**Kick-off: standing nursing bed for rehabilitation wards**

Intensive-care and rehabilitation wards want to get long-term patients onto their feet early, without hoisting them onto a separate standing table. We will build a motorised nursing bed that also stands its patient up, and that holds a tablet in front of a patient who can only move the eyes. Plan for 300 beds a year.

**Patient and load**
- Adults up to 1.8 m and 135 kg; safe working load 1,750 N.
- Upright, the feet carry the weight, and the therapist can read how much.

**Positions, all motorised**
- Lying surface without mattress: 520 mm high or lower for getting out, 680 mm or higher for care.
- Whole surface tilted lengthwise at least 10° each way.
- Back raised at least 65°, thighs at least 25°, standing at least 75°.

**Ward**
- At most 2.5 m long and 1.2 m wide when rolled; at most 200 kg.
- The patient must not fall out, lying or sitting. A nurse opens either side by hand. Side protection withstands 500 N outward at its top.
- Nurse and patient can both operate the bed.
- Tablet supplied by the ward: 250 x 175 x 12 mm, 0.6 kg, cordless. It must stay where it is put.

**Power and safety**
- 230 V mains, 350 W.
- The bed still moves when the mains fails. With no power at all, a standing patient can be laid flat by hand.
- IEC 60601-1 and IEC 60601-2-52, including its gap limits; splash-proof to IPX4; wiped down daily with disinfectant.
- Ten years at five standing sessions a day.

**Cost**
- Works cost of at most 4,500 euros, with tooling to suit 300 beds a year.

Processes and suppliers are open.

The designer's answer:

**What standing does to a bed**

Lying down, the load is 1,750 N near the seat. Upright, 135 kg (1,324 N) stands on the foot end, well outside a normal wheelbase. That case governs the layout. x runs from head to foot.

**Three frames, each with one job**

Could the height lifts also stand the patient up? Their supports are 1,377 mm apart, so 75° would need 1,377 x sin 75° = 1.33 m of height difference. The lifts therefore only raise and tilt, and a separate tilt frame stands up on its own pivot.

A pivot at the foot end (x = 1,000) looks natural. The patient's load, centred at x = 50, would then ask 1,750 x 0.95 = 1,660 N m before any deck weight. At x = 500 it asks 788 N m, and the patient stands closer to the castors. I take x = 500.

For height I compare columns with swinging arms. Deck, tilt frame and lift frame stack up to 248 mm, which leaves 272 mm under a 520 mm surface, or about 210 mm above a safe floor gap. A two-stage column with 160 mm of travel and 80 mm of overlap is 240 mm long closed. Three-stage columns would fit, but cost more. Four 300 mm arms on two torque tubes swing from 30° below level to 30° above, and give 300 mm. Short floating links at the head end take up the change in length. One lift run alone tilts the bed by 12°.

**Keeping it on its feet**

Upright, the middle of the tread lies at x = 851 and the foot castors at x = 400. The patient puts 1,324 x 0.45 = 597 N m round them, and I won't rely on the bed's own weight against that. Castors further out would stand in the tread's way: their sockets reach 237 mm, and the footboard comes down to about 150 mm. So a low leg with two rollers slides out 200 mm. Its guides slope by 1.25°, which lowers the rollers 4.4 mm. They start 3.5 mm clear and end on the floor.

With the lifts down, the footboard would reach about 150 mm below floor level. The controller allows standing only when both lifts read top and the leg reads out.

**Six bought actuators**

| Axis | Needs | Has |
|---|---|---|
| Foot lift, arms level | 730 N m | 8,000 N x 138 mm = 1,100 N m |
| Foot lift, top, patient standing | about 730 N m | 8,000 N x 113 mm = 905 N m |
| Stand, flat | 788 N m, and about 400 for the deck | 8,000 N x 198 mm = 1,580 N m |
| Backrest, flat | 0.45 x 1,750 N x 0.46 m = 362 N m, and its own weight with rails and tablet arm, still to be summed | 6,000 N x 97 mm = 580 N m |
| Thigh, 135 kg on the knee | 450 N m flat, 390 at 30° | 676 and 484 N m |

The first row takes 1,750 N plus an estimated 1,500 N of lifted bed, three quarters of it on the foot arms. The head lift carries less, on at least 120 mm. The leg's 6,000 N only has to slide it.

Upright, the patient overhangs the pivot by up to 0.35 m, or 464 N m, which would pull on the stand actuator. Two gas springs push back with about 610 N m. Slotted links leave them slack below 56°. They also start the deck down when the release is pulled without power. With 135 kg right over the middle of the tread, springs of 490 N m would only just balance the patient's 464 N m and about 24 from the deck. These leave 122 N m, or 1.3 kN at the actuator's 95 mm lever, to overcome its friction. Upright and empty, the actuator pushes against 610 - 24 = 586 N m, and can push against 8,000 N x 95 mm = 760 N m.

The stand actuator's 8,000 N bends the 60 x 40 x 3 seat bearer between tilt rails 680 mm apart: 1,360 N m over about 8,500 mm³ is 160 MPa, and about 200 with the push's upward slope, against 355 for S355.

**A deck that bends where the patient does**

Backrest, seat, thigh and calf sections hinge on 16 mm shoulder bolts in flanged plastic bushes, which can be replaced over ten years of use. The calf follows the thigh on two stays. The boards are 9 mm birch plywood, routed and sealed, which needs no tool. Foam cores lie in a coated cover, over 1.9 m long. Four pairs of hook-and-loop straps hold the patient.

The footboard leans out by 7°, so at 85° it lies within 2° of level. Four 30 mm aluminium tubes carry its tread, and a bought film force mat under the pad reads the patient's weight.

**Rails that follow the back**

One long rail a side would stay low while a 924 mm backrest lifts the patient above it. I split each side: the head rail rides on the backrest, the foot rail on the tilt frame. A rail that covers an 80 mm mattress and 220 mm above it would sweep at least 300 mm outward on a plain hinge. Two parallelograms of 180 mm arms and links keep it upright, sweep 118 mm and lower it 338 mm. A sprung pin latches it and a damper slows its fall.

Arms and links lie 35 mm apart when raised, so 500 N at the top, 369 mm above the arms' tips, puts 2.7 kN into each of two links. That is 24 MPa on a 14 x 8 mm bush.

The foot rail's low part has to stay inside the head rail's sweep. At 189 mm above the mattress it would fall 31 mm short of the 220 mm I aim at. It stands at 220 mm, and its head end is rounded about the backrest's hinge, 26 mm inside that sweep.

The stop button hangs under the backrest's right edge, 360 mm from the hinge. At 108 mm the foot rail would cover it: lowered while the back is flat, and raised once the back is past about 60°. Where it hangs, its 40 mm head stays 5 mm clear of both rails' outlines at every angle.

**What 300 beds a year pays for**

The cost aim rules out pressed frames and large injection moulds. Frames are sawn steel tube and laser-cut plate, welded in jigs and powder-coated. Pivot bolts are turned. Rails, headboard and footboard are rotation-moulded polypropylene. That process wants round edges and an even wall, and gives a soft shell, so aluminium tubes stiffen the rails where they are bolted on. Only small parts are injection-moulded: the battery covers and the tablet arm's knuckles. The arm's clamp and short link are sintered nylon.

The mass limit sets 1.5 mm walls in the lightly loaded cross tubes and 3 mm shells in the rails.

**A tablet that stays put**

The arm clamps to the backrest, so the tablet follows the face. Rubber friction washers hold five folds. Disc springs keep 1.5 kN on the three most loaded, so they don't slacken as the rubber sets.

**Power, leads and the way down**

Two motors at most run at once: 2 x 4 A x 27.6 V = 221 W from a 350 W supply. Two 12 V, 1.3 Ah batteries take over. Lowering from upright takes about 4 A for 71 s, or 0.08 Ah. Red handles release the stand and backrest actuators through cables.

The board hangs in a gasketed pan under a tray in the lift frame. Twelve keyed, sealed sockets let the motor, supply and signal leads be unplugged from outside. Leads follow the frames and cross each joint in a slack loop. Rail leads run beside a swing arm.

A handset for the patient comes with each bed, for when the head rails are down. It plugs into the junction box on the tray. Its lead is 2.5 m long, as a standing patient's hand is about 1.5 m from the box. The model has only the box, not the handset.

**Building and servicing it**

Base, castors and leg come first, then the lift arms, and the lift frame with its electrics already mounted. The tilt frame follows, then the gas springs with the deck flat, where they are slack. Deck sections, end boards, mattress, tablet arm and rails go on last. Each actuator hangs on two clipped pins.

**Check against the brief**

- Patient 1.8 m: met, over 1.9 m of mattress. Weight on the feet: the mat reads what stands on its 500 x 300 mm; accuracy to be tested.
- 1,750 N and 135 kg: drives sufficient by calculation, except that the backrest's own weight must be shown to ask less than the 218 N m left for it; frame and welds to be load-tested, thin cross tubes above all.
- Height: met, 466 to 766 mm against 520 and 680. Tilt: met, 12° each way against 10°.
- Back 73°, thigh 30°, standing 85°: met, against 65°, 25° and 75°.
- Size: met, 2,220 x 1,055 mm against 2,500 x 1,200.
- Mass: my budget is 155 kg, but the pieces add up to about 178 kg. Under 200 kg; to be weighed.
- Falling out: not met yet, and to be tested. The foot rail's low part stands 220 mm above the mattress, as I aim at, but then slopes away toward the head rail. With the back flat, the V between them is about 410 mm wide at that height.
- Opening by hand: met. Rail load of 500 N: to be tested, above all on the head rails, whose tops stand 167 mm above their tubes.
- Controls: met, with keypads on both faces of each head rail. On a lowered rail the patient can't reach his, and uses the handset.
- Tablet holding still: to be tested, above all with the arm stretched out.
- Mains power: met. Motors, charging and electronics take 221 + 9 + 5 = 235 W, which is under 350 W at the inlet with any supply over 68% efficient. Battery running and release without power: to be tested, above all with 135 kg upright. There the patient's 464 N m and about 24 from the deck leave 122 of the springs' 610 N m for the released actuator's friction, which I don't know yet. Its maker has to state it; above 1.3 kN at the rod, the springs or the actuator must change.
- Gaps: 57 mm from head rail to headboard with the back flat, against 60 allowed; rail windows at most 103 mm high, against 120; about 430 mm from foot rail to footboard with the deck flat, where the standard asks for over 318. The V between head and foot rail, and the gaps with the back raised, still need the standard's test tools.
- IEC 60601-1, IPX4, disinfectant and ten-year life: to be tested. The gasketed battery covers have no vent for charging gas yet, and need a splash-proof one before release.
- Cost: not costed. Parts, labour and tooling still have to be summed against the 4,500 euros. Jig-welded frames, rotation moulding and plywood boards serve it.

Trade-offs I accept:
- The foam is squeezed at the hip as the back rises.
- The footboard's 6 mm end foam is pressed into 4 mm gaps.
- The arm clamp's screws have no washers, and rely on their steel sleeves.

**Still to be changed**

The model below has none of these yet. All three hold up its release.

1. The V between the raised rails misses the 220 mm while the back is flat. A fixed filler would hit the other rail as the back rises, so a guard that folds or slides away has to be worked out.
2. The drawn-in rollers are 3.5 mm off the floor, and will touch door sills. They must clear the sills when drawn in, and miss that. For a 20 mm sill the guides would have to slope by 6°, and the leg would run into the foot arms' torque tube. Another way of lowering the rollers has to be worked out, for the highest sill that the wards name.
3. The battery covers have no vent for charging gas. Each needs a splash-proof membrane vent.

design.py (build123d, millimetres) builds the pieces and their assembly, and ends with product, the parts list, where each made piece names the folder of its shop programs. Its other words: bodies: what moves as one, the first standing still; joins: how the copies of a body hold; joints: a tree, each at 0 in the pose drawn; stops: copies that meet at the end of a range; loops: pins that close a linkage; followers: pushed along until they touch; cables: drawn only; order: each copy with the way it comes from, and how far; show: about six seconds of the product at work; slings: cloth or cord fast to two bodies; carries: the load of its use; yearly: how many are made in a year; spec: the ratings, loads, sizes and flows of such a product; drives: what moves each axis; tools: tool points with their payload. Part 1 of 7:

FILE: design.py
"""Smart standing nursing bed: castor base, lift frame, tilt frame, four-section deck, four split rails and a tablet arm.

x runs from head to foot, z is up. A size that ends in _W is a distance from the bed's middle plane. Of a pair of copies,
the first lies on the patient's right (-y). Deck sizes are measured from the hinges' level, backrest sizes from its hinge.
"""

import functools
import math
from collections import namedtuple

from build123d import *


RIGHT, LEFT = -1, 1
SIDES = (RIGHT, LEFT)
UP, DOWN = (Align.CENTER, Align.CENTER, Align.MIN), (Align.CENTER, Align.CENTER, Align.MAX)
Family = namedtuple("Family", "length height breadth pitch peg rows pin deep")


def polar(origin, length, angle):
    return origin[0] + length * math.cos(math.radians(angle)), origin[1] + length * math.sin(math.radians(angle))


def turned(point, angle):
    return polar((0, 0), math.hypot(*point), math.degrees(math.atan2(point[1], point[0])) + angle)


def less(a, b):
    return a[0] - b[0], a[1] - b[1]


def plus(a, b):
    return a[0] + b[0], a[1] + b[1]


def slope(start, end):
    return math.degrees(math.atan2(end[1] - start[1], end[0] - start[0]))


# Steel tube: breadth, height, wall
FRAME_TUBE = (30, 60, 2)
BASE_TUBE = (*FRAME_TUBE[:2], 1.5)
TILT_TUBE = (30, 50, 2)
BEARER_TUBE = (60, 40, 3)
LEVER_TUBE = (40, 40, 3)
SQUARE_TUBE = (*LEVER_TUBE[:2], 2)
ANCHOR_TUBE = (*FRAME_TUBE[:2], 3)
LEG_TUBE = (*TILT_TUBE[:2], 1.5)
GUIDE_TUBE = (40, 60, 1.5)
REST_TUBE = (30, 30, 1.5)
SIDE_TUBE = (20, 40, 2.5)
BEAM_TUBE = (20, 40, 2)
CROSS_TUBE = (20, 40, 1.5)
SOCKET_TUBE = (20, 40, 2)
PLATE, LEVER_PLATE, THIN_PLATE, SADDLE_PLAY = 8, 6, 4, 0.2
VENT, DRIVER_HOLE, LEAD_IN, PUSH_FIT, M4_HOLE, M6_HOLE, M8_HOLE = 4, 10, 0.5, 0.06, 4.5, 6.6, 8.5

# Pivot bolts: shoulder; thread and its length; relief and its length; head and its height; key and its depth
# Each shoulder is 6 larger than its thread: outside the hole's lead-in it seats on 90 to 118 mm2, which bears the bolt's tightening
LIFT_BOLT = (18, 12, 25, 9.6, 3, 25, 9, 8, 5.5)
DECK_BOLT = (16, 10, 22, 8, 3, 22, 6, 6, 4.5)
RAIL_BOLT = (14, 8, 10, 6.3, 2, 20, 5, 5, 4)
SHOULDER_L, KEY_PLAY, CHIP_ROOM = 10, 0.1, 1.5
BUSH_WALL, BUSH_FLANGE, BUSH_PLAY, END_FLOAT = 1, 1, 0.08, 0.5
PIVOT_GAP = BUSH_FLANGE + END_FLOAT  # between the two plates of a pivot
LIFT_SEAT, DECK_SEAT, RAIL_SEAT = (bolt[0] + 2 * BUSH_WALL for bolt in (LIFT_BOLT, DECK_BOLT, RAIL_BOLT))
LIFT_HOLE, DECK_HOLE = 12.2, 10.2
PIN_D, PIN_HOLE, PIN_GRIP, PIN_HEAD, PIN_HEAD_H, PIN_TIP = 10, 10.2, 30.5, 16, 3, 3
CLIP_D, CLIP_T, CLIP_GROOVE = 8, 1, 1.1  # DIN 6799 8

# Base
BASE_W, BASE_Z, BASE_HEAD, BASE_FOOT = 360, 160, -1100, 452
BASE_CROSS_X = (-1085, 430)
CASTOR_X, CASTOR_W, CASTOR_SEAT = (-965, 400), 395, 150
CASTOR_SWIVEL = (-45, 0, 50, 180)
WHEEL_D, WHEEL_B, WHEEL_GAP, TYRE_T, TRAIL, HUB_CROWN = 125, 18, 30, 12, 47, 4
HOOD_TOP, HOOD_LOW, HOOD_R, HOOD_FLARE, HOOD_GAP = 128, 50, 27, 4, 2
STEM_D, STEM_L, STEM_SCREW_Z = 32, 76, 58  # central-lock castor stem, 32 mm, for a 12 mm hexagon
SOCKET_D, SOCKET_L, SOCKET_GUSSET = 40, 87, 10
BRAKE_AF, BRAKE_UP, BRAKE_HOLE, BRAKE_W, BRAKE_TURN, CAM_D = 12, 25, 15, 445, 20, 20
PEDAL_L, PEDAL_B = 100, 28
BRAKE_LEVER_L, BRAKE_LEVER_R, BRAKE_LEVER_W, BRAKE_LEVER_ANGLE = 30, 12, 330.5, -90 - BRAKE_TURN  # behind the right base rail
# The rod is a tube that is pushed along its axis: it buckles at 4.2 kN, and 500 N on a pedal puts 1.7 kN into it at most
BRAKE_ROD_D, BRAKE_ROD_WALL, BRAKE_ROD_FLAT, BRAKE_ROD_TAPER, BRAKE_ROD_DRAIN = 20, 1.5, 30, 24, 55
BRAKE_GRIP = PLATE + 2 * BRAKE_ROD_WALL + END_FLOAT
BRAKE_PLAY, BRAKE_PIN, BRAKE_PIN_W = 0.1, (4, 20), CASTOR_W + SOCKET_D / 2 + 3
BRAKE_LEAD, LEVER_PINS_W = 2, [BRAKE_LEVER_W + side * ((PLATE + BRAKE_PIN[0]) / 2 + 2 * BRAKE_PLAY) for side in SIDES]

# Support leg
LEG_W, LEG_Z, LEG_TAIL, LEG_STROKE = 140, 56, -140, 200  # a straight slide, low enough to set the rollers on the floor
# The leg runs out downhill, by 4.4 in its stroke: its rollers travel 3.5 clear of the floor, and the rest takes up the glides' play and sets them on it before the bed may stand up.
# As the weight comes onto the foot castors and squeezes their tyres, the rollers take up to 340 N, which leaves about 140 kg on each castor
LEG_SLOPE = 1.25  # sizes along the leg and its guides count on this slope from the rollers
ROLLER_D, ROLLER_B, ROLLER_X, ROLLER_DROP = 70, 24, 754, 17.5
ROLLER_PIN, ROLLER_BORE, ROLLER_SLOT = 8, 8.2, (78, 26, 4)  # each roller runs inside its tube, through a slot in the underside
LEG_CROSS_X, LEG_CROSS_UP, LEG_END_X, LEG_END_D, LEG_END_WALL = (550, 650), (0, 7), 799, 35, 1.5
TOE_X = LEG_CROSS_X[0]  # the milled toe is butt-welded to its tube at the cross, and dressed flush
NOSE_T, NOSE_STEP = 2, 2.6  # a strip is let in round each tube's end
GUIDE_X, GLIDE_L, GLIDE_LIP, GLIDE_PLAY = (68, 470), 30, 3, 0.4
GLIDE_SIDE_PLAY = 1.8  # it takes up the scatter of both welded widths
GLIDE_BUTTON, GLIDE_HOLE, GLIDE_BUTTON_AT, GLIDE_TONGUE, GLIDE_SLIT = 8, 8.5, 24, 10, 1
TIE_X = 85

# Lift
ARM_L, ARM_LOW, ARM_SWING, ARM_HUB, ARM_TIP = 300, 30, 60, 30, 20
HEAD_AXLE, FOOT_AXLE = (-722, 83), (135, 140)
HEAD_TIP, FOOT_TIP = polar(HEAD_AXLE, ARM_L, 180 - ARM_LOW), polar(FOOT_AXLE, ARM_L, ARM_LOW)
LINK_L, LINK_ANGLE, LINK_R = 130, 73, 18
LINK_FOOT = polar(HEAD_TIP, -LINK_L, LINK_ANGLE)
TORQUE_D, TORQUE_WALL, TORQUE_W = 50, 3, 254
ARM_W = TORQUE_W + PLATE / 2
LINK_W = ARM_W - PLATE - PIVOT_GAP
BOSS_D, BOSS_CHAMFER, SLIP = 30, 1, 0.4
CRANK_L, HEAD_CRANK_ANGLE, FOOT_CRANK_ANGLE, EYE_R, HEAD_LIFT_Y, FOOT_LIFT_Y = 140, 66, 115, 14, 55, 110
LIFT_W, LIFT_Z, LIFT_HEAD, LIFT_FOOT = 300, 248, -1075, 510
LIFT_IN = LIFT_W - FRAME_TUBE[0] / 2
LIFT_TOP = LIFT_Z + FRAME_TUBE[1] / 2
HANGER_W, HANGER_B, HANGER_R = LIFT_IN - PLATE / 2, 122, 27
REST_X, ANCHOR_X, STAND_CROSS_X = -741, -294, 480
POST_W, POST_D, POST_L, POST_TAP, POST_DRILL, BUFFER_D, BUFFER_H = 200, 20, 63, 16, 21, 30, 36
LUG_L, LUG_B, ANCHOR_LUG_B = 35, 32, 48

# Headboard
BAR_X, BAR_Z, BAR_W = -1062, 390, 430
HEADBOARD_T, HEADBOARD_EDGE, HEADBOARD_W, HEADBOARD_SIDE, HEADBOARD_APEX = 54, 14, 495, 429, 512  # 57 from a raised head rail; IEC 60601-2-52 allows 60
GRIP_W, GRIP_Z = (210, 330), (335, 410)
# Each peg reaches up to a grip, and is bolted through moulded tunnels that tie both skins together
PEG_W, PEG_B, PEG_T, PEG_R, PEG_L, PEG_SCREWS = 250, 35, 15, 2, 375, (35, 270, 310)
TUNNEL_DRAFT, PEG_TUNNEL, SLEEVE_D, SLEEVE_L, SLEEVE_THREAD, SLEEVE_HEAD, SLEEVE_HEAD_H = 1, 10, 8, 50, 20, 17, 2  # M6 sleeve nuts

# Tilt frame
PIVOT, STAND = (500, 410), 85
TILT_W, TILT_Z, TILT_HEAD, TILT_FOOT, TILT_CROSS_X = 340, 340, 10, 850, 825
TILT_TOP = TILT_Z + TILT_TUBE[1] / 2
UPRIGHT_W, GUSSET_W = LIFT_W + FRAME_TUBE[0] / 2 + PLATE / 2, TILT_W + TILT_TUBE[0] / 2 + PLATE / 2
STAND_BOSS_L, STAND_TAP, STAND_DRILL, STAND_EYE = 40, 28, 33, 22
GUSSET_TOP, PROP_B = 391, 40  # a finger's 25 under the calf frame
# Past 66 degrees deck and patient overhang the pivot. From 56 degrees two gas springs push them back, with 610 N m at the end; below that their slotted links run free
RETURN_W, RETURN_REAR, RETURN_FRONT = 346, (FOOT_AXLE[0], LIFT_Z), (645, TILT_Z - TILT_TUBE[1] / 2 - LUG_L)
RETURN_L, RETURN_STROKE, RETURN_D, RETURN_ROD, RETURN_FORK, RETURN_THREAD, RETURN_STUD = 295, 100, 28, 14, 30, 10, 9
RETURN_SOCKET, RETURN_SEAT, RETURN_SLOT, RETURN_EYE = 16, 340, 275, 13.5
RETURN_BOSS_L = RETURN_W - SHOULDER_L / 2 - LIFT_IN + 3
SEAT_BEARER_X, THIGH_BEARER_X, THIGH_BEARER_W, BEARER_Z = 50, 400, 351, TILT_TOP + 20

# Deck
HINGE_Z, BACK_X, THIGH_X, KNEE_X = 432, -72, 168, 508
BACK_ANGLE, BACK_MOST, THIGH_MOST = 38, 73, 30
DECK_IN, DECK_TOP, DECK_LOW = 420, 25, -15
DECK_MID, SIDE_W = (DECK_TOP + DECK_LOW) / 2, DECK_IN + SIDE_TUBE[0] / 2
CHEEK_W = SIDE_W - PLATE - PIVOT_GAP
THIGH_W = CHEEK_W - PLATE - PIVOT_GAP  # inside the cheeks, so that the thigh section passes a raised rail's arms with a finger's 25
CHEEK_IN, THIGH_IN = CHEEK_W - PLATE / 2, THIGH_W - SIDE_TUBE[0] / 2
HINGE_R, HINGE_NECK, CAP_T = 18, 37, 3
BACK_L, BACK_LEVER_U, BACK_END_U = 924, -130, -909
SEAT_CROSS_X, SEAT_END_X, THIGH_LEVER_X, THIGH_CROSS_X, CALF_CROSS_X, CALF_END_X = -20, 133, 225, 440, 560, 897
CALF_CHEEK_END = 690
STAY_LOW, STAY_HIGH, STAY_R, STAY_RISE, STAY_LUG_B = (779, 393), (853, HINGE_Z + DECK_MID), 15, 72, 40
STAY_LUG_W = TILT_W - (TILT_TUBE[0] + PLATE) / 2
STAY_BOSS_D, STAY_BOSS_L, STAY_TAP, STAY_DRILL = 22, 36, 25, 30
STAY_W = STAY_LUG_W - PLATE - PIVOT_GAP
CALF_BUFFER_X, CALF_BUFFER_W, CALF_BUFFER_D, CALF_BUFFER_H = 716, 343, 20, 50.5
BOARD_T, BOARD_W, BOARD_SCREW_W = 9, 413, 320
BOARD_PILOT, BOARD_THREAD, BOARD_HOLE, BOARD_SINK, BOARD_SINK_H = 3.8, 5, 6, 12, 4
SLOT_L, SLOT_B, SLOT_PITCH, SLOTS = 130, 23, 50, 16
ROD_D, ROD_W, ROD_SHORT, BACK_EARS_U = 10, 448, 120, (-470, -270, -112)
ROD_HOLE, ROD_TAP, ROD_DRILL, ROD_EAR_T, ROD_EAR_R, ROD_EAR_FOOT = 10.5, 14, 18, 3, 9, (-8, -28)
MATTRESS_W, MATTRESS_T, MATTRESS_EDGE, MATTRESS_CORNER, MATTRESS_HEAD, MATTRESS_FOOT, HIP_R = 440, 80, 12, 14, -940, 1005, 80
CLOTH_T, CORE_T, CORE_PLAY, HIP_GAP, HIP_RELIEF = 0.5, 76, 2, 35, (34, 3)
CORE_SKIN, CORE_RIM, CORE_RIB, CORE_DRAFT, CELL_PITCH, CELL_R = 20, 20, 12, 1.5, 120, 10  # air cells in the foam's underside
TAPE_B, TAPE_T, TAPE_W = 25, 1.5, 300
MATTRESS_LOW = DECK_TOP + BOARD_T
MATTRESS_TOP = MATTRESS_LOW + MATTRESS_T
STRAP_B, STRAP_T, STRAP_R, STRAP_TAIL, STRAP_CLOSE, STRAP_HOOKS = 110, 2, 13, 85, 60, 0.5
STRAP_U, STRAP_X, STRAP_V = -210, (30, 266, 600), MATTRESS_TOP + 2.5
PATCH_T, PATCH_LAPS, PATCH_STEP = 1, (16, 50), 45
STRAP_LAP = 320  # each half, past the bed's middle

# Actuators: pin-to-pin length drawn in is the stroke plus BUILD_IN
BUILD_IN, EYE_B, EYE_SLOT, ROD_TUBE, OUTER_TUBE = 170, 30, 6.6, 25, 38
GEARBOX_X, GEARBOX_L, GEARBOX_B, MOTOR_Y, MOTOR_D, MOTOR_L = 24, 45, 52, 46, 44, 92
# A lift actuator's motor lies across its rod, on a rounded gear case
GEAR_CASE, GEAR_CASE_X, GEAR_CASE_Y, CAN_X, CAN_D, CAN_L, CAN_BAND = (100, 68, 26), 35, (22, 48), 40, 58, 110, (61, 22)
LIFT_GLAND = (GEARBOX_X + GEARBOX_L / 2, -GEARBOX_B / 2 - 8, 0)
LIFT_STROKE, STAND_STROKE, BACK_STROKE, THIGH_STROKE = 150, 250, 150, 60
STAND_REAR, STAND_FRONT = (418, 226), (8, 322)
BACK_Y, BACK_REAR, BACK_CRANK = -120, (323, 331), (72, -98)
THIGH_Y, THIGH_REAR, THIGH_CRANK = 190, (20, 318), (84, -112)
RELEASE_X, RELEASE_UP, RELEASE_THREAD, RELEASE_L, RELEASE_HEX = (LIFT_HEAD + 6, TILT_FOOT - 6), 20, 10, 30, 5  # for the stand and the backrest
RELEASE_STEM, RELEASE_NECK, RELEASE_GRIP, RELEASE_PULL, RELEASE_BOSS = 5, 22, (60, 14, 14), 20, 8
RELEASE_ENTRY = (GEARBOX_X + GEARBOX_L / 2, -GEARBOX_B / 2 - RELEASE_BOSS, 0)

# Footboard
HEEL, LEAN = (1048, 440), 7
FOOTBOARD_T, FOOTBOARD_EDGE, FOOTBOARD_W, FOOTBOARD_Z, FOOTBOARD_SHELL = 42, 9, 444, (30, 498), 3.5
BRACKET_T, BRACKET_B, BRACKET_H, BRACKET_KNEE, BRACKET_TOE = 5, 40, 386, 167, 144
TREAD_BAR_D, TREAD_BAR_WALL, TREAD_HOLE, TREAD_BAR_Z, TREAD_PLUG_L = 30, 2.5, 30.5, [165 + 70 * k for k in range(4)], 20
END_GAP, END_GASKET = 4, (38, 260, 6)  # foam takes up the scatter of the moulding's length
PAD_W, PAD_Z, PAD_T, PAD_PLAY = 385, (110, 468), 2, 3
STUD_FOOT = 20
PAD_STUDS = [(side * w, z) for side in SIDES for w, z in ((275, 128), (365, 128), (365, 270), (365, 450), (120, 450))]  # the pad unclips, to change the force mat
MAT, MAT_T, MAT_PLAY, MAT_Z, MAT_LEAD = (500, 300, 15), 1, 0.3, 272, (-200, 136)
DIMPLE, DIMPLE_W, DIMPLE_Z = (22, 30, 8), 412, (335, 380, 425)
MOUNT_AT, MOUNT_L, MOUNT_H, MOUNT_PITCH, HEEL_BLOCK = (948, 415), 140, 46, (102, 26), 14
TOE_PAD_L, TOE_PAD_T = 44, 2
CALF_END_W = FOOTBOARD_W - LEVER_PLATE - PLATE

# Rail mechanism, seen along the bed: outward and up from the arms' pivot
SWING_PIVOT, SWING_TIP, LINK_PIVOT, SWING_HUB, SWING_EYE = (408, -129), (62, 169), (-9, 76), 15, 13
SWING, OVERSWING = 2 * math.degrees(math.atan2(SWING_TIP[1], SWING_TIP[0])), 1  # past the latch, so that its pin always drops in
LIMB, LIMB_L, SPUR, SPUR_L = 62, (108, 116), 12, 34  # slopes and lengths of the arm's lower limb, and of the spur that takes the tie
LINK_BACK, LINK_CROOK = [(46, -11, 40), (82, 32, 60)], (47, 13, 29)  # corners of the link's edges
EAR_X, EAR_T, EAR_TOP, EAR_OUT, EAR_IN = 121, 10, DECK_TOP - 8 - SWING_PIVOT[1], 9, -22
SWING_X, LINK_X = (EAR_X + side * (EAR_T / 2 + PIVOT_GAP + PLATE / 2) for side in SIDES)
EAR_CROSS_X = EAR_X - (EAR_T + CROSS_TUBE[0]) / 2
LATCH_EAR_X = (CROSS_TUBE[0] + PLATE) / 2 - EAR_CROSS_X
SWING_TIE, SWING_TIE_D, SWING_TIE_WALL = polar((0, 0), SPUR_L, SPUR), 22, 2
LATCH_R, LATCH_EYE, LATCH_HOLE, LATCH_GAP = 62, 15, 10.2, 0.5
LATCH = polar((0, 0), LATCH_R, LIMB)
LATCH_THREAD, LATCH_THREAD_L, LATCH_PIN, LATCH_TRAVEL, LATCH_BEVEL, LATCH_HEX = 16, 28, 10, 8, 9, 8  # index plunger M16x1.5 with a bevelled pin
STOP_HEAD = 10
SWING_STOPS = (turned((40, SWING_HUB + STOP_HEAD / 2), LIMB + OVERSWING), turned((26, -SWING_HUB - STOP_HEAD / 2), SPUR - SWING))
# A damper between the head-end link and its rail ear lets a released rail sink in 3 seconds
DAMPER_FOOT, DAMPER_TOP, DAMPER_BOSS_D = (62, 30), polar(LINK_PIVOT, 30, 82), 12  # on the link and on the ear
DAMPER_L, DAMPER_STROKE, DAMPER_D, DAMPER_ROD, DAMPER_BODY, DAMPER_END = 175, 55, 15, 6, 85, 16
STUD_BALL, STUD_RISE, STUD_THREAD, STUD_L, STUD_SOCKET, STUD_TAP, STUD_DRILL = 8, 12, 6, 8, 13, 10, 14
RAIL_UP, RAIL_PLATE_T, RAIL_PLATE_OFF, RAIL_PLATE_B, RAIL_PLATE_Z = 75, 3, 12, 264, (-52, 70)
# Two tubes stand inside each rail, up to its windows or its top, and the rail is bolted through them: 500 N against its top puts 70 MPa into each
STIFFENER_D, STIFFENER_WALL, STIFFENER_HOLE, STIFFENER_X, STIFFENER_SUNK, HEAD_STIFFENER, FOOT_STIFFENER = 30, 2, 30.5, 109, 12, (-75, 122), (-59, 274)
RAIL_SCREW_Z = (-40, 30, 58)
RAIL_SCREWS = [(end * STIFFENER_X, z) for end in SIDES for z in RAIL_SCREW_Z]
# On the patient's side a cover lies over each carrier, from the rail's face round both ears: corners outward and up from the arms' tips
FAIRING = [(16.3, 152), (-20, 119, 20), (-20, 72, 14), (-4, 38, 40)]
FAIRING_T, FAIRING_LIP, FAIRING_SCREW, FAIRING_TAP, FAIRING_DRILL = 1.5, 24, 16, 8, 11
FAIRING_NOTCH = (190, 101, 12)  # a finger's 25 round the raised thigh's strap rod
HEAD_RAIL_U, FOOT_RAIL_X = -639, 254
NUT_HOLE, NUT_FLANGE, NUT_HEAD, NUT_THREAD, SHELL_NUT_L, TUBE_NUT_L = 9, 13, 1.5, 6.5, 14.5, 10.7  # M6 blind rivet nuts, lengths as set

# Rails: corners as (along, up, radius), from RAIL_UP above the middle of the arms' tips; head and foot rails stay 25 apart at every backrest angle
RAIL_T, RAIL_EDGE, SHELL, RECESS, INLAY_T, TRIM_PLAY = 40, 17, 3, 1.5, 1, 1
MELT_R = 1.5  # what the melt fills in the corner behind a deep recess
RAIL_OFF = RAIL_PLATE_OFF + RAIL_PLATE_T + NUT_HEAD + RAIL_T / 2
FOOT_RAIL = [(-742, -71, 81), (340, -71, 100), (340, 294, 85), (-151, 294, 115), (-226, 219, 70), (-452, 219, 300)]
FOOT_WINDOWS = [[(-574, 45, 17), (-362, 45, 14), (-342, 147, 22), (-449, 135, 200)], [(142, 158, 24), (300, 158, 20), (300, 253, 55), (142, 253, 22)]]
FOOT_INLAY, FOOT_INLAY_AT = (487, 96, 42), (-28, 44)
SCREEN, SCREEN_AT, SCREEN_T, SCREEN_SUNK, GLASS = (170, 98, 3), (4, 188), 11, 10, (154, 86)
SCREEN_SCREWS, MODULE_TUNNEL, MODULE_WASHER, MODULE_SEAT, MODULE_TAP = [(x * 68, z * 32) for x in SIDES for z in SIDES], 7, (12, 1.6), 5.5, 9
SCREW_CAP = (17, 1, 3)
HEAD_RAIL = [(-261, -87, 95), (245, -87, 60), (317, 68, 55), (183, 289, 80), (-261, 289, 95)]
HEAD_WINDOWS = [[(-218, 140, 22), (-103, 140, 18), (-93, 243, 18), (-218, 243, 50)], [(42, 149, 18), (217, 149, 16), (158, 247, 40), (57, 247, 16)]]
HEAD_INLAY, HEAD_INLAY_AT = (364, 100, 42), (9, 33)
KEYPAD, KEYPAD_AT, KEYPAD_SKEW, KEY, KEY_PITCH = (92, 124, 16), (-25, 195), 7, (22, 12), (30, 16)
# A rail's two keypads are stuck on two plates, which four screws under the foil draw onto their gaskets; tunnels round the screws keep the skins apart
KEYPAD_PLATE_T, KEYPAD_SCREWS, KEYPAD_SCREW_L, KEYPAD_HOLE, KEYPAD_SINK = 3, [(x * 26 + z * 5, z * 42) for x in SIDES for z in SIDES], 35, 3.4, 6.8
DIAL_D, DIAL_AT, DIAL_T = 56, (244, 66), 6
DIAL_PEGS, SNAP_PEG, SNAP_SLIT, SNAP_NOSE = [(0, z * 16) for z in SIDES], 8, 1.6, 2.5
CABLE_HOLE, CABLE_ENTRY, MODULE_HOLE, SNAP_BARB = 10, (0, 18), 25, 0.4

# Electrics
# Two covers stand on the tray, each over one battery and with three sockets in either side. The board hangs under them in a pan
TRAY_X, TRAY_Y, TRAY_Z, TRAY_T = (REST_X - REST_TUBE[0] / 2, ANCHOR_X - ANCHOR_TUBE[0] / 2), (-182, 2), LIFT_TOP - REST_TUBE[1], 1.5
TRAY_H, TRAY_LIP_X, TRAY_NOTCH = 20, -625, (-416, -122)  # the lips begin beside the supply, and the notch passes the head lift's motor
BOX_X, BOX_Y = (-575, -462), -94
COVER, COVER_R, COVER_WALL, COVER_DRAFT, COVER_EAR, COVER_POCKET, COVER_POCKET_Y = (68, 108, 64), 6, 2.5, 1.5, 62, (34, 60, 6), 8
COVER_RIB, RIB_DRAFT = (1, 0.2), 0.5
PORT_Y, PORT_Z, PORT_HOLE, PORT_FLANGE, PORT_L = (-38, -21), (13, 31, 49), 12, (16, 2), 9  # the two stacks between the covers pass each other, so each plug can be pulled
PORT_BORE, PORT_DEPTH, PORT_KEY, PORT_KEYS = 8, 8, 2, {"Motor": 0, "Supply": 90, "Stop": 180, "Bus": 270}  # each kind has its key at another angle
ELBOW_D, ELBOW_L, ELBOW_OUT, ELBOW_NECK = 14, 17, 10, (9, 20)
WIRE_SLOT, WIRE_SLOT_AT = (6.5, 40, 3), (27, -8)  # beside each battery
PCB, PCB_T, PCB_HOLES = (88, 166), 1.6, [(x, y) for y in (-77, 77) for x in (-38, 38)] + [(0, 0)]
PCB_AT, PCB_DROP, KEYPAD_STANDOFF = (-520, -88), 35, 10
PAN, PAN_R, PAN_T, PAN_DRAFT, PAN_FLANGE, PAN_PITCH = (180, 152, 40), 10, 1.5, 3, (206, 172), (195, 100)
GASKET_T, GASKET_B, COVER_UP = 1, 4, 0.8
# Plug families: a socket's length, height and breadth with one column; pitch; from its mouth to the peg and the pin rows; pin hole; depth of the plug in it
MINI_FIT = Family(12.8, 10, 5.4, 4.2, 6.6, (13.9, 19.4), 1.8, 8)
MICRO_FIT = Family(8, 7.4, 6.65, 3, 4.6, (8.92, 11.92), 1.02, 6)
JACK_PEG, PLUG_L, PLUG_WALL, PLUG_KEY = 3, 14, 0.5, (3.4, 2)
# Each kind of circuit has a socket of its own, as family and columns of two pins
JACK_KINDS = {"Motor": (MINI_FIT, 3), "Battery": (MINI_FIT, 1), "Supply": (MINI_FIT, 2), "Stop": (MICRO_FIT, 1), "Bus": (MICRO_FIT, 3)}
JACKS = [(1, 18 * (k - 2.5), "Motor") for k in range(6)] + [(-1, 15 * (k - 3), kind) for k, kind in enumerate(["Battery", "Supply", "Stop"] + 4 * ["Bus"])]
BATTERY, BATTERY_POLE, TERMINAL, FUSE_HOLDER = (43, 97, 52), (13, -38), (4.8, 8, 5), (11, 16, 9)
BATTERY_STRAP_B, BATTERY_STRAP_T, BATTERY_STRAP_Y, BATTERY_HALF, BATTERY_SCREW, BATTERY_FOOT = 14, 0.8, 22, BATTERY[0] / 2 + 0.2, 26.7, 30.7
SUPPLY, SUPPLY_AT, SUPPLY_PITCH, INLET_X = (115, 215, 36), (-686, -76), (50, 130), 40
BOX_PILOT, BOX_HOLE, STANDOFF_D = 2.8, 4, 4.2
MAINS_LEAD, MOTOR_LEAD, SIGNAL_LEAD, WIRE, BOWDEN, SHEATH, CABLE_BEND = 6.5, 6, 4, 2.5, 5, 8, 3.6  # diameters; radius of a bend, in diameters
INLET, CONNECTOR = (24.5, 16, 16.5), (26, 40, 19)  # IEC 60320 C18 and C17
P_CLIPS_X, P_CLIP_B, P_CLIP_T, P_CLIP_REACH = (-1005, -860, -700, -440), 10, 1.2, 10  # under the lift rails
HOOK_Y, HOOK_DROP, HOOK_REACH, HOOK_B, COIL = -205, 36, 34, 8, (52, 80)
MAINS_BODY, MAINS_PINS, PLUG_HOLDER, PLUG_HOLDER_Y = (36.8, 62), (4.8, 19, 19), (16, 32, 22), -270  # CEE 7/17: diameter, length and pitch
JUNCTION, JUNCTION_AT, JUNCTION_PITCH, JUNCTION_PORT = (98, 24, 31), (-393, -166), 40, (10, 6)
JUNCTION_FIXING, JUNCTION_LEAD = 16, (-43, 6.5)  # its lead goes from its underside into the pan
TIE_B, TIE_T, LIFT_TIES_X, TILT_TIES_X = 4.8, 1.3, (-60, 40, 230, 340), (112, 230)
STOP_AT, STOP_W, STOP_PLATE_T, STOP_HOLE = (-357, -48), 428, 3, 22.3  # 22 mm panel button, where no rail covers its head at any backrest angle
GUARD_GAP = (210, 315)

# Tablet arm, on the backrest's right head corner
ARM_ROOT, ARM_ROOT_W, ARM_YAW = (-886, 42), 457.5, 40
ARM_LINKS = ((520, 90), (170, -1), (289, 59), (252, -4.5), (49, -118))  # length, slope in the arm's plane
ROOT_R, BIG_R, SMALL_R, KNUCKLE_T, FRICTION_T, KNUCKLE_POCKET = 30, 25, 17, 13, 1, 9
KNUCKLE_WALL, KNUCKLE_HUB, KNUCKLE_RIB, DRAFT, BORE_DRAFT = 3, 8.5, 2, 1, 0.5
WASHER_D, WASHER_T, WASHER_SEAT = 18, 1.6, 5.5  # ISO 7093 M6, under the screws in the sintered pieces
DISC_T, DISC_BORE, STACK_H = 0.8, 6.2, 3.6  # four disc springs, 4.6 high when free, keep 1.5 kN on a friction washer as it sets
NECK, PEG_D, FOLD_STOPS = 8, 6, (-30, -45)  # the pegs keep the tablet off the patient
ROOT_SLEEVE, BIG_SLEEVE, SMALL_SLEEVE = (29, 128, 60), (25, 80, 40), (25, 56, 28)  # diameter, reach, depth of the bore
POLE_D, THIN_D, THIN_WALL, GLUE_GAP = 22, 18, 1, 0.1
POLE_TOP, COLLAR_D, COLLAR_L, POLE_INNER_L, POLE_OUT = 329, 30, 53, 280, 60
CLAMP_BOLTS, LIMITER_D, LIMITER_WALL = (-890, -845), 8, 0.9
BALL_D, TABLET, CAMERA_BAR, TABLET_SLOPE, TABLET_BEHIND, TABLET_DROP = 17, (250, 175, 12), (24, 20), 29, 23, 46
BALL_TILT, BALL_TURN = 30, 90


# ---- Sketches and stock


def rounded(corners, grow=0):
    """A polygon with a radius at each corner that names one."""
    with BuildSketch() as outline:
        Polygon(*[corner[:2] for corner in corners], align=None)
        for corner in corners:
            if len(corner) > 2:
                fillet(outline.vertices().sort_by_distance(corner[:2])[0], corner[2])
        if grow:
            offset(amount=grow)
    return outline.sketch


def eyed(corners, eye, radius):
    """A plate's outline: its corners counter-clockwise, closed by two tangents to the round end about eye."""

    def touch(corner, way):
        dx, dy = less(corner, eye)
        return polar(eye, radius, math.degrees(math.atan2(dy, dx) + way * math.acos(radius / math.hypot(dx, dy))))

    with BuildSketch() as outline:
        add(rounded([*corners, touch(corners[-1], 1), eye, touch(corners[0], -1)]))
        with Locations(eye):
            Circle(radius)
    return outline.sketch


def lever(length, hub, tip):
    """The outline round a hub at the origin and a smaller tip on the x axis."""
    lean = math.degrees(math.acos((hub - tip) / length))
    with BuildSketch() as outline:
        Polygon(polar((0, 0), hub, -lean), polar((length, 0), tip, -lean), polar((length, 0), tip, lean), polar((0, 0), hub, lean), align=None)
        Circle(hub)
        with Locations((length, 0)):
            Circle(tip)
    return outline.sketch


def panel(size, centre, grow=0):
    with BuildSketch() as outline:
        with Locations(centre):
            RectangleRounded(size[0] + 2 * grow, size[1] + 2 * grow, size[2] + grow)
    return outline.sketch


def plate(outline, thickness, bores=(), holes=()):
    """A flat piece about its middle plane. Bores have a lead-in on each face, holes have none; each is (centre, diameter)."""
    with BuildPart() as piece:
        extrude(outline, thickness / 2, both=True)
        for centre, diameter in bores:
            with Locations(centre):
                Cylinder(diameter / 2, thickness, mode=Mode.SUBTRACT)
            chamfer(piece.edges(Select.LAST).filter_by(GeomType.CIRCLE), LEAD_IN)
        for centre, diameter in holes:
            with Locations(centre):
                Cylinder(diameter / 2, thickness, mode=Mode.SUBTRACT)
    return piece.part


def box_tube(section, length, plane, top_holes=(), cross_holes=()):
    """Rectangular tube about its middle, square to plane. Top holes (along, aside, diameter) pierce the upper wall, cross holes (along, up, diameter) both sides."""
    breadth, height, wall = section
    with BuildPart() as tube:
        with BuildSketch(plane):
            RectangleRounded(breadth, height, 2 * wall)
            RectangleRounded(breadth - 2 * wall, height - 2 * wall, wall, mode=Mode.SUBTRACT)
        extrude(amount=length / 2, both=True)
        for along, aside, diameter in top_holes:
            with Locations(Plane(plane.from_local_coords((aside, height / 2, along)), z_dir=plane.y_dir)):
                Cylinder(diameter / 2, 4 * wall, mode=Mode.SUBTRACT)
        for along, up, diameter in cross_holes:
            with Locations(Plane(plane.from_local_coords((0, up, along)), z_dir=plane.x_dir)):
                Cylinder(diameter / 2, 2 * breadth, mode=Mode.SUBTRACT)
    return tube.part


def round_tube(diameter, wall, length):
    with BuildPart() as tube:
        Cylinder(diameter / 2, length)
        Cylinder(diameter / 2 - wall, length, mode=Mode.SUBTRACT)
    return tube.part


LENGTHWISE, CROSSWISE = Plane.YZ, Plane.XZ
VENTED = [(0, 0, VENT)]
BOARD_PILOTS, BOARD_TAPS = ([(side * BOARD_SCREW_W, 0, diameter) for side in SIDES] for diameter in (BOARD_PILOT, BOARD_THREAD))  # thin walls take tapping screws, thick ones M5
BASE_MID, LIFT_MID, TILT_MID = (BASE_HEAD + BASE_FOOT) / 2, (LIFT_HEAD + LIFT_FOOT) / 2, (TILT_HEAD + TILT_FOOT) / 2
BASE_LOW, BASE_TOP = BASE_Z - FRAME_TUBE[1] / 2, BASE_Z + FRAME_TUBE[1] / 2

# ---- Base


def make_base_rail():
    return box_tube(BASE_TUBE, BASE_FOOT - BASE_HEAD, LENGTHWISE, cross_holes=[(x - BASE_MID, CASTOR_SEAT + BRAKE_UP - BASE_Z, BRAKE_HOLE) for x in CASTOR_X])


def make_base_cross():
    return box_tube(BASE_TUBE, 2 * BASE_W - BASE_TUBE[0], CROSSWISE, VENTED)


def make_castor_socket():
    with BuildPart() as socket:
        Cylinder(SOCKET_D / 2, SOCKET_L, align=UP)
        Cylinder(STEM_D / 2, SOCKET_L, align=UP, mode=Mode.SUBTRACT)
        with Locations(Location((0, 0, BRAKE_UP), (90, 0, 0))):
            Cylinder(BRAKE_HOLE / 2, 2 * SOCKET_D, mode=Mode.SUBTRACT)
        with Locations(Location((0, 0, STEM_SCREW_Z), (0, 90, 0))):
            Cylinder(M6_HOLE / 2, SOCKET_D, align=UP, mode=Mode.SUBTRACT)  # the stem's screw
    return socket.part


def make_socket_gusset():
    """Outward from the socket's axis and up from the rail's top. A pair leads the castor's moment into the rail's top and bottom walls."""
    face, (breadth, height, _), reach = -SOCKET_D / 2, BASE_TUBE, SOCKET_GUSSET
    corners = [(face, 4 - height), (face + 6, 4 - height, 2), (reach, CASTOR_SEAT + 2 - BASE_TOP, 3), (reach, reach, 3), (face + 4 - breadth, reach, 3), (face + 4 - breadth, 0), (face, 0)]
    return plate(rounded(corners), THIN_PLATE)


def make_link_lug():
    x, z = less((BASE_CROSS_X[0] + FRAME_TUBE[0] / 2, BASE_LOW), LINK_FOOT)
    return plate(eyed([(x + 12, z + 50), (x, z + 50), (x, z), (x - 24, z), (x - 24, z - 14)], (0, 0), LINK_R), PLATE, [((0, 0), LIFT_HOLE)])


def make_foot_lug():
    x, z = less((BASE_CROSS_X[1] - FRAME_TUBE[0] / 2, BASE_TOP), FOOT_TIP)
    shaft = less((CASTOR_X[1], CASTOR_SEAT + BRAKE_UP), FOOT_TIP)
    corners = [(-16, z - 26, 12), (x - 8, z - 54, 3), (x, z - 54), (x, z), (x + 22, z)]
    return plate(eyed(corners, (0, 0), ARM_TIP), PLATE, [((0, 0), LIFT_SEAT)], [(shaft, BRAKE_HOLE + 2)])


def make_guide_hanger():
    half, low = FRAME_TUBE[0] / 2 + SADDLE_PLAY, LEG_Z - 6 - BASE_LOW
    return plate(rounded([(-110, low, 6), (38, low, 6), (38, 48, 6), (half, 48), (half, 0), (-half, 0), (-half, 30), (-34, 30, 6), (-110, low + 40, 6)]), THIN_PLATE)


def make_leg_guide():
    length = GUIDE_X[1] - GUIDE_X[0]
    with BuildPart() as guide:
        add(box_tube(GUIDE_TUBE, length, LENGTHWISE))
        with GridLocations(length - 2 * GLIDE_BUTTON_AT, 0, 2, 1):
            Hole(GLIDE_HOLE / 2)  # for the glides' buttons
    return guide.part


def make_guide_tie():
    return box_tube(BEAM_TUBE, 2 * LEG_W - GUIDE_TUBE[0], CROSSWISE, [(60, 0, VENT)])


def eye_lug(breadth):
    return plate(eyed([(-LUG_L, breadth / 2), (-LUG_L, -breadth / 2)], (0, 0), EYE_R), LEVER_PLATE, [((0, 0), PIN_HOLE)])


def make_eye_lug():
    return eye_lug(LUG_B)


def hexagon_bar(half_length, pins):
    """A brake shaft, with +z toward the bed's right. That end is pointed, to find its way through the cams and the lever."""
    with BuildPart() as bar:
        with BuildSketch():
            RegularPolygon(BRAKE_AF / 2, 6, major_radius=False)
        extrude(amount=half_length, both=True)
        chamfer(bar.edges().group_by(Axis.Z)[-1], BRAKE_LEAD)
        with Locations(*[Location((0, 0, w), (90, 0, 0)) for w in pins]):
            Cylinder(BRAKE_PIN[0] / 2, 2 * BRAKE_AF, mode=Mode.SUBTRACT)
    return bar.part


def make_brake_shaft():
    return hexagon_bar(BRAKE_W, LEVER_PINS_W)


def make_foot_shaft():
    return hexagon_bar(BRAKE_PIN_W + 7, [*LEVER_PINS_W, BRAKE_PIN_W, -BRAKE_PIN_W])


BRAKE_LEVER_PIN = polar((0, 0), BRAKE_LEVER_L, BRAKE_LEVER_ANGLE)


def make_brake_lever():
    with BuildSketch() as outline:
        with Locations(Rot(0, 0, BRAKE_LEVER_ANGLE)):
            add(lever(BRAKE_LEVER_L, BRAKE_LEVER_R, BRAKE_LEVER_R))
        RegularPolygon((BRAKE_AF + BRAKE_PLAY) / 2, 6, major_radius=False, mode=Mode.SUBTRACT)
    return plate(outline.sketch, PLATE, [(BRAKE_LEVER_PIN, PIN_HOLE)])


BRAKE_SPAN = CASTOR_X[1] - CASTOR_X[0]


def make_brake_rod():
    """Its ends are pressed flat."""
    flat = BRAKE_SPAN / 2 + BRAKE_LEVER_R - BRAKE_ROD_FLAT
    breadth, full = math.pi * (BRAKE_ROD_D - BRAKE_ROD_WALL) / 2 + BRAKE_ROD_WALL, flat - BRAKE_ROD_TAPER
    with BuildPart() as rod:
        for inset, mode in ((0, Mode.ADD), (2 * BRAKE_ROD_WALL, Mode.SUBTRACT)):
            with BuildSketch(Plane.YZ.offset(full)):
                Circle((BRAKE_ROD_D - inset) / 2)
            with BuildSketch(Plane.YZ.offset(flat)):
                SlotOverall(breadth - inset, max(2 * BRAKE_ROD_WALL - inset, BRAKE_PLAY))
            loft(mode=mode)
        with BuildSketch(Plane.YZ.offset(flat)):
            SlotOverall(breadth, 2 * BRAKE_ROD_WALL)
        extrude(amount=BRAKE_ROD_FLAT)
        with Locations((BRAKE_SPAN / 2, 0)):
            Hole(PIN_HOLE / 2)
        mirror(about=Plane.YZ)
        add(round_tube(BRAKE_ROD_D, BRAKE_ROD_WALL, 2 * full), rotation=(0, 90, 0))
        with GridLocations(BRAKE_SPAN - 2 * BRAKE_ROD_DRAIN, 0, 2, 1):
            Hole(VENT / 2)  # they drain the plating bath
    return rod.part


# ---- Support leg

NOSE_R = LEG_TUBE[1] / 2 - NOSE_T


def make_leg_tube():
    return box_tube(LEG_TUBE, TOE_X - LEG_TAIL, LENGTHWISE)


def make_leg_toe():
    """From the middle of its round end."""
    half, axle = LEG_TUBE[1] / 2, (ROLLER_X - LEG_END_X, 0, -ROLLER_DROP)
    with BuildPart() as tube:
        with Locations(((TOE_X - LEG_END_X + half) / 2, 0)):
            add(box_tube(LEG_TUBE, LEG_END_X + half - TOE_X, LENGTHWISE))
        with BuildSketch(Plane.XZ):
            Rectangle(2 * half, 4 * half, align=(Align.MIN, Align.CENTER))
            Circle(NOSE_R, mode=Mode.SUBTRACT)
            with GridLocations(0, 2 * half, 1, 2):
                Rectangle(2 * half, 2 * NOSE_STEP, align=(Align.MIN, Align.CENTER))
        extrude(amount=LEG_TUBE[0], both=True, mode=Mode.SUBTRACT)
        extrude(Plane.XY.offset(-half) * panel(ROLLER_SLOT, axle[:2]), half, mode=Mode.SUBTRACT)
        with Locations(Location(axle, (90, 0, 0))):
            Cylinder(ROLLER_PIN / 2, 2 * LEG_TUBE[0], mode=Mode.SUBTRACT)
    return tube.part


def make_leg_nose():
    """It closes the tube's round end."""
    with BuildPart() as nose:
        add(round_tube(LEG_TUBE[1], NOSE_T, LEG_TUBE[0]))
        split(bisect_by=Plane.YZ)
    return nose.part


def make_leg_cross():
    return box_tube(REST_TUBE, 2 * LEG_W - LEG_TUBE[0], CROSSWISE, [(60, 0, VENT)])


def make_leg_end():
    with BuildPart() as tube:
        add(round_tube(LEG_END_D, LEG_END_WALL, 2 * LEG_W - LEG_TUBE[0]))
        Cylinder(VENT / 2, LEG_END_D, rotation=(90, 0, 0), align=UP, mode=Mode.SUBTRACT)
    return tube.part


# ---- Lift


def make_torque_tube():
    return round_tube(TORQUE_D, TORQUE_WALL, 2 * TORQUE_W)


def make_lift_arm():
    return plate(lever(ARM_L, ARM_HUB, ARM_TIP), PLATE, [((ARM_L, 0), LIFT_HOLE)], [((0, 0), BOSS_D + SLIP)])


def make_lift_crank():
    return plate(lever(CRANK_L, ARM_HUB + 4, EYE_R), LEVER_PLATE, [((CRANK_L, 0), PIN_HOLE)], [((0, 0), TORQUE_D + SLIP)])

def boss(diameter, length, thread, tap_depth, core, drill_depth):
    """Round bar under z = 0, with a tapped hole."""
    with BuildPart() as piece:
        Cylinder(diameter / 2, length, align=DOWN)
        chamfer(piece.edges().group_by(Axis.Z)[-1], BOSS_CHAMFER)
        Cylinder(thread / 2, tap_depth, align=DOWN, mode=Mode.SUBTRACT)
        chamfer(piece.edges(Select.LAST).group_by(Axis.Z)[-1], LEAD_IN)
        Cylinder(core / 2, drill_depth, align=DOWN, mode=Mode.SUBTRACT)
    return piece.part


ARM_BOSS_L = LIFT_IN - PLATE - PIVOT_GAP - TORQUE_W


def make_arm_boss():
    return boss(BOSS_D, ARM_BOSS_L, LIFT_BOLT[1], ARM_BOSS_L, 10.2, ARM_BOSS_L)


def make_lift_link():
    return plate(lever(LINK_L, LINK_R, LINK_R), PLATE, [((0, 0), LIFT_SEAT), ((LINK_L, 0), LIFT_SEAT)])


def make_lift_rail():
    with BuildPart() as rail:
        add(box_tube(FRAME_TUBE, LIFT_FOOT - LIFT_HEAD, LENGTHWISE, cross_holes=[(RETURN_REAR[0] - LIFT_MID, 0, POST_D)]))
        with Locations(*[(x - LIFT_MID, 0, -FRAME_TUBE[1] / 2) for x in P_CLIPS_X]):
            Cylinder(BOX_PILOT / 2, 4 * FRAME_TUBE[2], mode=Mode.SUBTRACT)  # for the cable clips
    return rail.part


def make_rest_cross():
    return box_tube(REST_TUBE, 2 * (LIFT_IN - PLATE), CROSSWISE, VENTED)


def make_anchor_cross():
    return box_tube(ANCHOR_TUBE, 2 * LIFT_IN, CROSSWISE, VENTED)


def make_anchor_lug():
    return eye_lug(ANCHOR_LUG_B)


def make_stand_cross():
    return box_tube(BEARER_TUBE, 2 * LIFT_IN, CROSSWISE, [(100, 0, VENT)])


def hanger(axle):
    top, shoulder, half = LIFT_TOP - axle[1], BASE_TOP - axle[1], HANGER_B / 2
    return eyed([(half, shoulder), (half, top, 8), (-half, top, 8), (-half, shoulder)], (0, 0), HANGER_R)


def make_head_hanger():
    return plate(hanger(HEAD_AXLE), PLATE, [((0, 0), LIFT_SEAT)])


def make_foot_hanger():
    with BuildSketch() as outline:
        add(hanger(FOOT_AXLE))
        add(panel((74, 82, 20), (0, 84)), mode=Mode.SUBTRACT)
    return plate(outline.sketch, PLATE, [((0, 0), LIFT_SEAT)])


def make_upright():
    low = LIFT_TOP - PIVOT[1]
    return plate(eyed([(-110, low), (-110, low - 48, 6), (-36, low - 48, 6), (-36, low)], (0, 0), STAND_EYE), PLATE, [((0, 0), LIFT_SEAT)])


def make_stand_rear_lug():
    x, z = less((STAND_CROSS_X - BEARER_TUBE[0] / 2, LIFT_Z - BEARER_TUBE[1] / 2), STAND_REAR)
    return plate(eyed([(x + 54, z - 18), (x + 54, z), (x, z), (x, z + 8)], (0, 0), EYE_R), LEVER_PLATE, [((0, 0), PIN_HOLE)])


def make_rest_post():
    return boss(POST_D, POST_L, 8, POST_TAP, 6.8, POST_DRILL)


def make_return_boss():
    return boss(POST_D, RETURN_BOSS_L, RAIL_BOLT[1], POST_TAP, 6.8, POST_DRILL)


def make_return_socket():
    return boss(RETURN_SOCKET, RETURN_SOCKET, RETURN_THREAD, RETURN_SOCKET, 8.5, RETURN_SOCKET)


def make_return_link():
    """From the spring's front pin, with x toward the head. The slot also passes a spring that has lost its gas and stays in."""
    start, half, middle = RETURN_L + RETURN_SOCKET, RETURN_SOCKET / 2, (RETURN_SEAT + RETURN_SLOT / 2, 0)
    with BuildSketch() as outline:
        add(eyed([(start, half), (start, -half)], (RETURN_SEAT, 0), RETURN_EYE))
        with Locations(middle):
            SlotCenterToCenter(RETURN_SLOT, 2 * RETURN_EYE)
            SlotCenterToCenter(RETURN_SLOT, RAIL_BOLT[0] + SLIP, mode=Mode.SUBTRACT)
    return plate(outline.sketch, LEVER_PLATE)


BAR_LOW, BAR_TOP = BAR_Z - TILT_TUBE[1] / 2, BAR_Z + TILT_TUBE[1] / 2
PEG_SOCKET_X = BAR_X - TILT_TUBE[0] / 2 - SOCKET_TUBE[0] / 2
PEG_X = PEG_SOCKET_X - SOCKET_TUBE[0] / 2 + SOCKET_TUBE[2] + PEG_T / 2  # drawn against the socket's wall
HEADBOARD_X, HEADBOARD_Z = PEG_X + PEG_T / 2 + HEADBOARD_T / 2, BAR_TOP


def make_bar_plate():
    high = BAR_LOW - LIFT_TOP
    return plate(rounded([(-10, 0), (48, 0), (28, high + 30, 4), (TILT_TUBE[0] / 2, high + 30), (TILT_TUBE[0] / 2, high), (-24, high, 4)]), PLATE)


def make_head_bar():
    with BuildPart() as bar:
        add(box_tube(LEG_TUBE, 2 * BAR_W, CROSSWISE))
        with Locations((0, PLUG_HOLDER_Y, -LEG_TUBE[1] / 2)):
            Cylinder(BOX_PILOT / 2, 4 * LEG_TUBE[2], mode=Mode.SUBTRACT)  # for the plug holder
    return bar.part


def make_peg_socket():
    with BuildPart() as socket:
        add(box_tube(SOCKET_TUBE, TILT_TUBE[1], Plane.XY))
        Cylinder(M6_HOLE / 2, SOCKET_TUBE[0], rotation=(0, -90, 0), align=UP, mode=Mode.SUBTRACT)
    return socket.part


def make_cord_hook():
    """Under the head bar; the mains lead hangs on it while the bed is moved."""
    half, low, tip, foot = HOOK_B / 2, -HOOK_DROP - HOOK_B, -HOOK_REACH - HOOK_B, TILT_TUBE[0] / 2 - 2 * TILT_TUBE[2]
    corners = [(half, -2 * HOOK_B, 6), (foot, -half, 3), (foot, 0), (-foot, 0), (-foot, -half, 3), (-half, -2 * HOOK_B, 6),
               (-half, -HOOK_DROP, 4), (-HOOK_REACH, -HOOK_DROP, 4), (-HOOK_REACH, -HOOK_DROP / 2, 3), (tip, -HOOK_DROP / 2, 3), (tip, low, 12), (half, low, 12)]
    return plate(rounded(corners), THIN_PLATE)


def make_headboard_peg():
    with BuildPart() as peg:
        with BuildSketch(Plane.XY.offset(-TILT_TUBE[1])):
            RectangleRounded(PEG_T, PEG_B, PEG_R)
        extrude(amount=PEG_L)
        for z, diameter in [(BAR_Z - BAR_TOP, 6)] + [(z, M6_HOLE) for z in PEG_SCREWS]:
            with Locations(Location((0, 0, z), (0, 90, 0))):
                Cylinder(diameter / 2, PEG_T, mode=Mode.SUBTRACT)
    return peg.part


# ---- Tilt frame


def make_tilt_rail_right():
    return box_tube(TILT_TUBE, TILT_FOOT - TILT_HEAD, LENGTHWISE, [(CALF_BUFFER_X - TILT_MID, RIGHT * (CALF_BUFFER_W - TILT_W), NUT_HOLE)])


def make_tilt_rail_left():
    return box_tube(TILT_TUBE, TILT_FOOT - TILT_HEAD, LENGTHWISE, [(CALF_BUFFER_X - TILT_MID, LEFT * (CALF_BUFFER_W - TILT_W), NUT_HOLE)])


def make_tilt_cross():
    return box_tube(LEG_TUBE, 2 * TILT_W - TILT_TUBE[0], CROSSWISE, VENTED)


def make_seat_bearer():
    """A driver passes through each end to the bolt of a foot rail's link."""
    w, up = plus(SWING_PIVOT, LINK_PIVOT)
    return box_tube(BEARER_TUBE, 2 * CHEEK_IN, CROSSWISE, cross_holes=[(side * w, HINGE_Z + up - BEARER_Z, DRIVER_HOLE) for side in SIDES])


def make_thigh_bearer():
    return box_tube(LEVER_TUBE, 2 * THIGH_BEARER_W, CROSSWISE)


def make_gusset():
    head, low, rail, top = THIGH_BEARER_X + LEVER_TUBE[0] / 2 - PIVOT[0], TILT_Z - 21 - PIVOT[1], TILT_TOP - PIVOT[1], GUSSET_TOP - PIVOT[1]
    corners = [(-STAND_EYE - 4, top, 4), (head, top), (head, low), (200, low), (200, rail), (146, rail, 20), (97, top, 25), (STAND_EYE + 2, top, 4)]
    return plate(eyed(corners, (0, 0), STAND_EYE), PLATE, holes=[((0, 0), BOSS_D + SLIP)])


def make_boss_prop():
    """It stands on the tilt rail, under the inner end of the stand boss."""
    half, low = PROP_B / 2, TILT_TOP - PIVOT[1]
    with BuildSketch() as outline:
        add(rounded([(-half, low), (half, low), (half, -PLATE, 3), (-half, -PLATE, 3)]))
        Circle(BOSS_D / 2, mode=Mode.SUBTRACT)
    return plate(outline.sketch, LEVER_PLATE)


def make_stand_boss():
    return boss(BOSS_D, STAND_BOSS_L, LIFT_BOLT[1], STAND_TAP, 10.2, STAND_DRILL)


def make_stand_front_lug():
    x, z = less((SEAT_BEARER_X - BEARER_TUBE[0] / 2, TILT_TOP), STAND_FRONT)
    return plate(eyed([(26, z - 10, 10), (x + 54, z - 6), (x + 54, z), (x, z), (x, z + 34), (-EYE_R, z + 34, 6)], (0, 0), EYE_R), LEVER_PLATE, [((0, 0), PIN_HOLE)])


def make_thigh_rear_lug():
    x, z = less((SEAT_BEARER_X - BEARER_TUBE[0] / 2, TILT_TOP), THIGH_REAR)
    return plate(eyed([(EYE_R, z), (x, z), (x, z + 34), (x - 30, z + 34, 6), (x - 36, z - 10)], (0, 0), EYE_R), LEVER_PLATE, [((0, 0), PIN_HOLE)])


def make_back_rear_lug():
    x, z = less((THIGH_BEARER_X - LEVER_TUBE[0] / 2, TILT_TOP), BACK_REAR)
    return plate(eyed([(x + 34, z - 20), (x + 34, z), (x, z), (x, z + 34), (x - 12, z + 34)], (0, 0), EYE_R), LEVER_PLATE, [((0, 0), PIN_HOLE)])
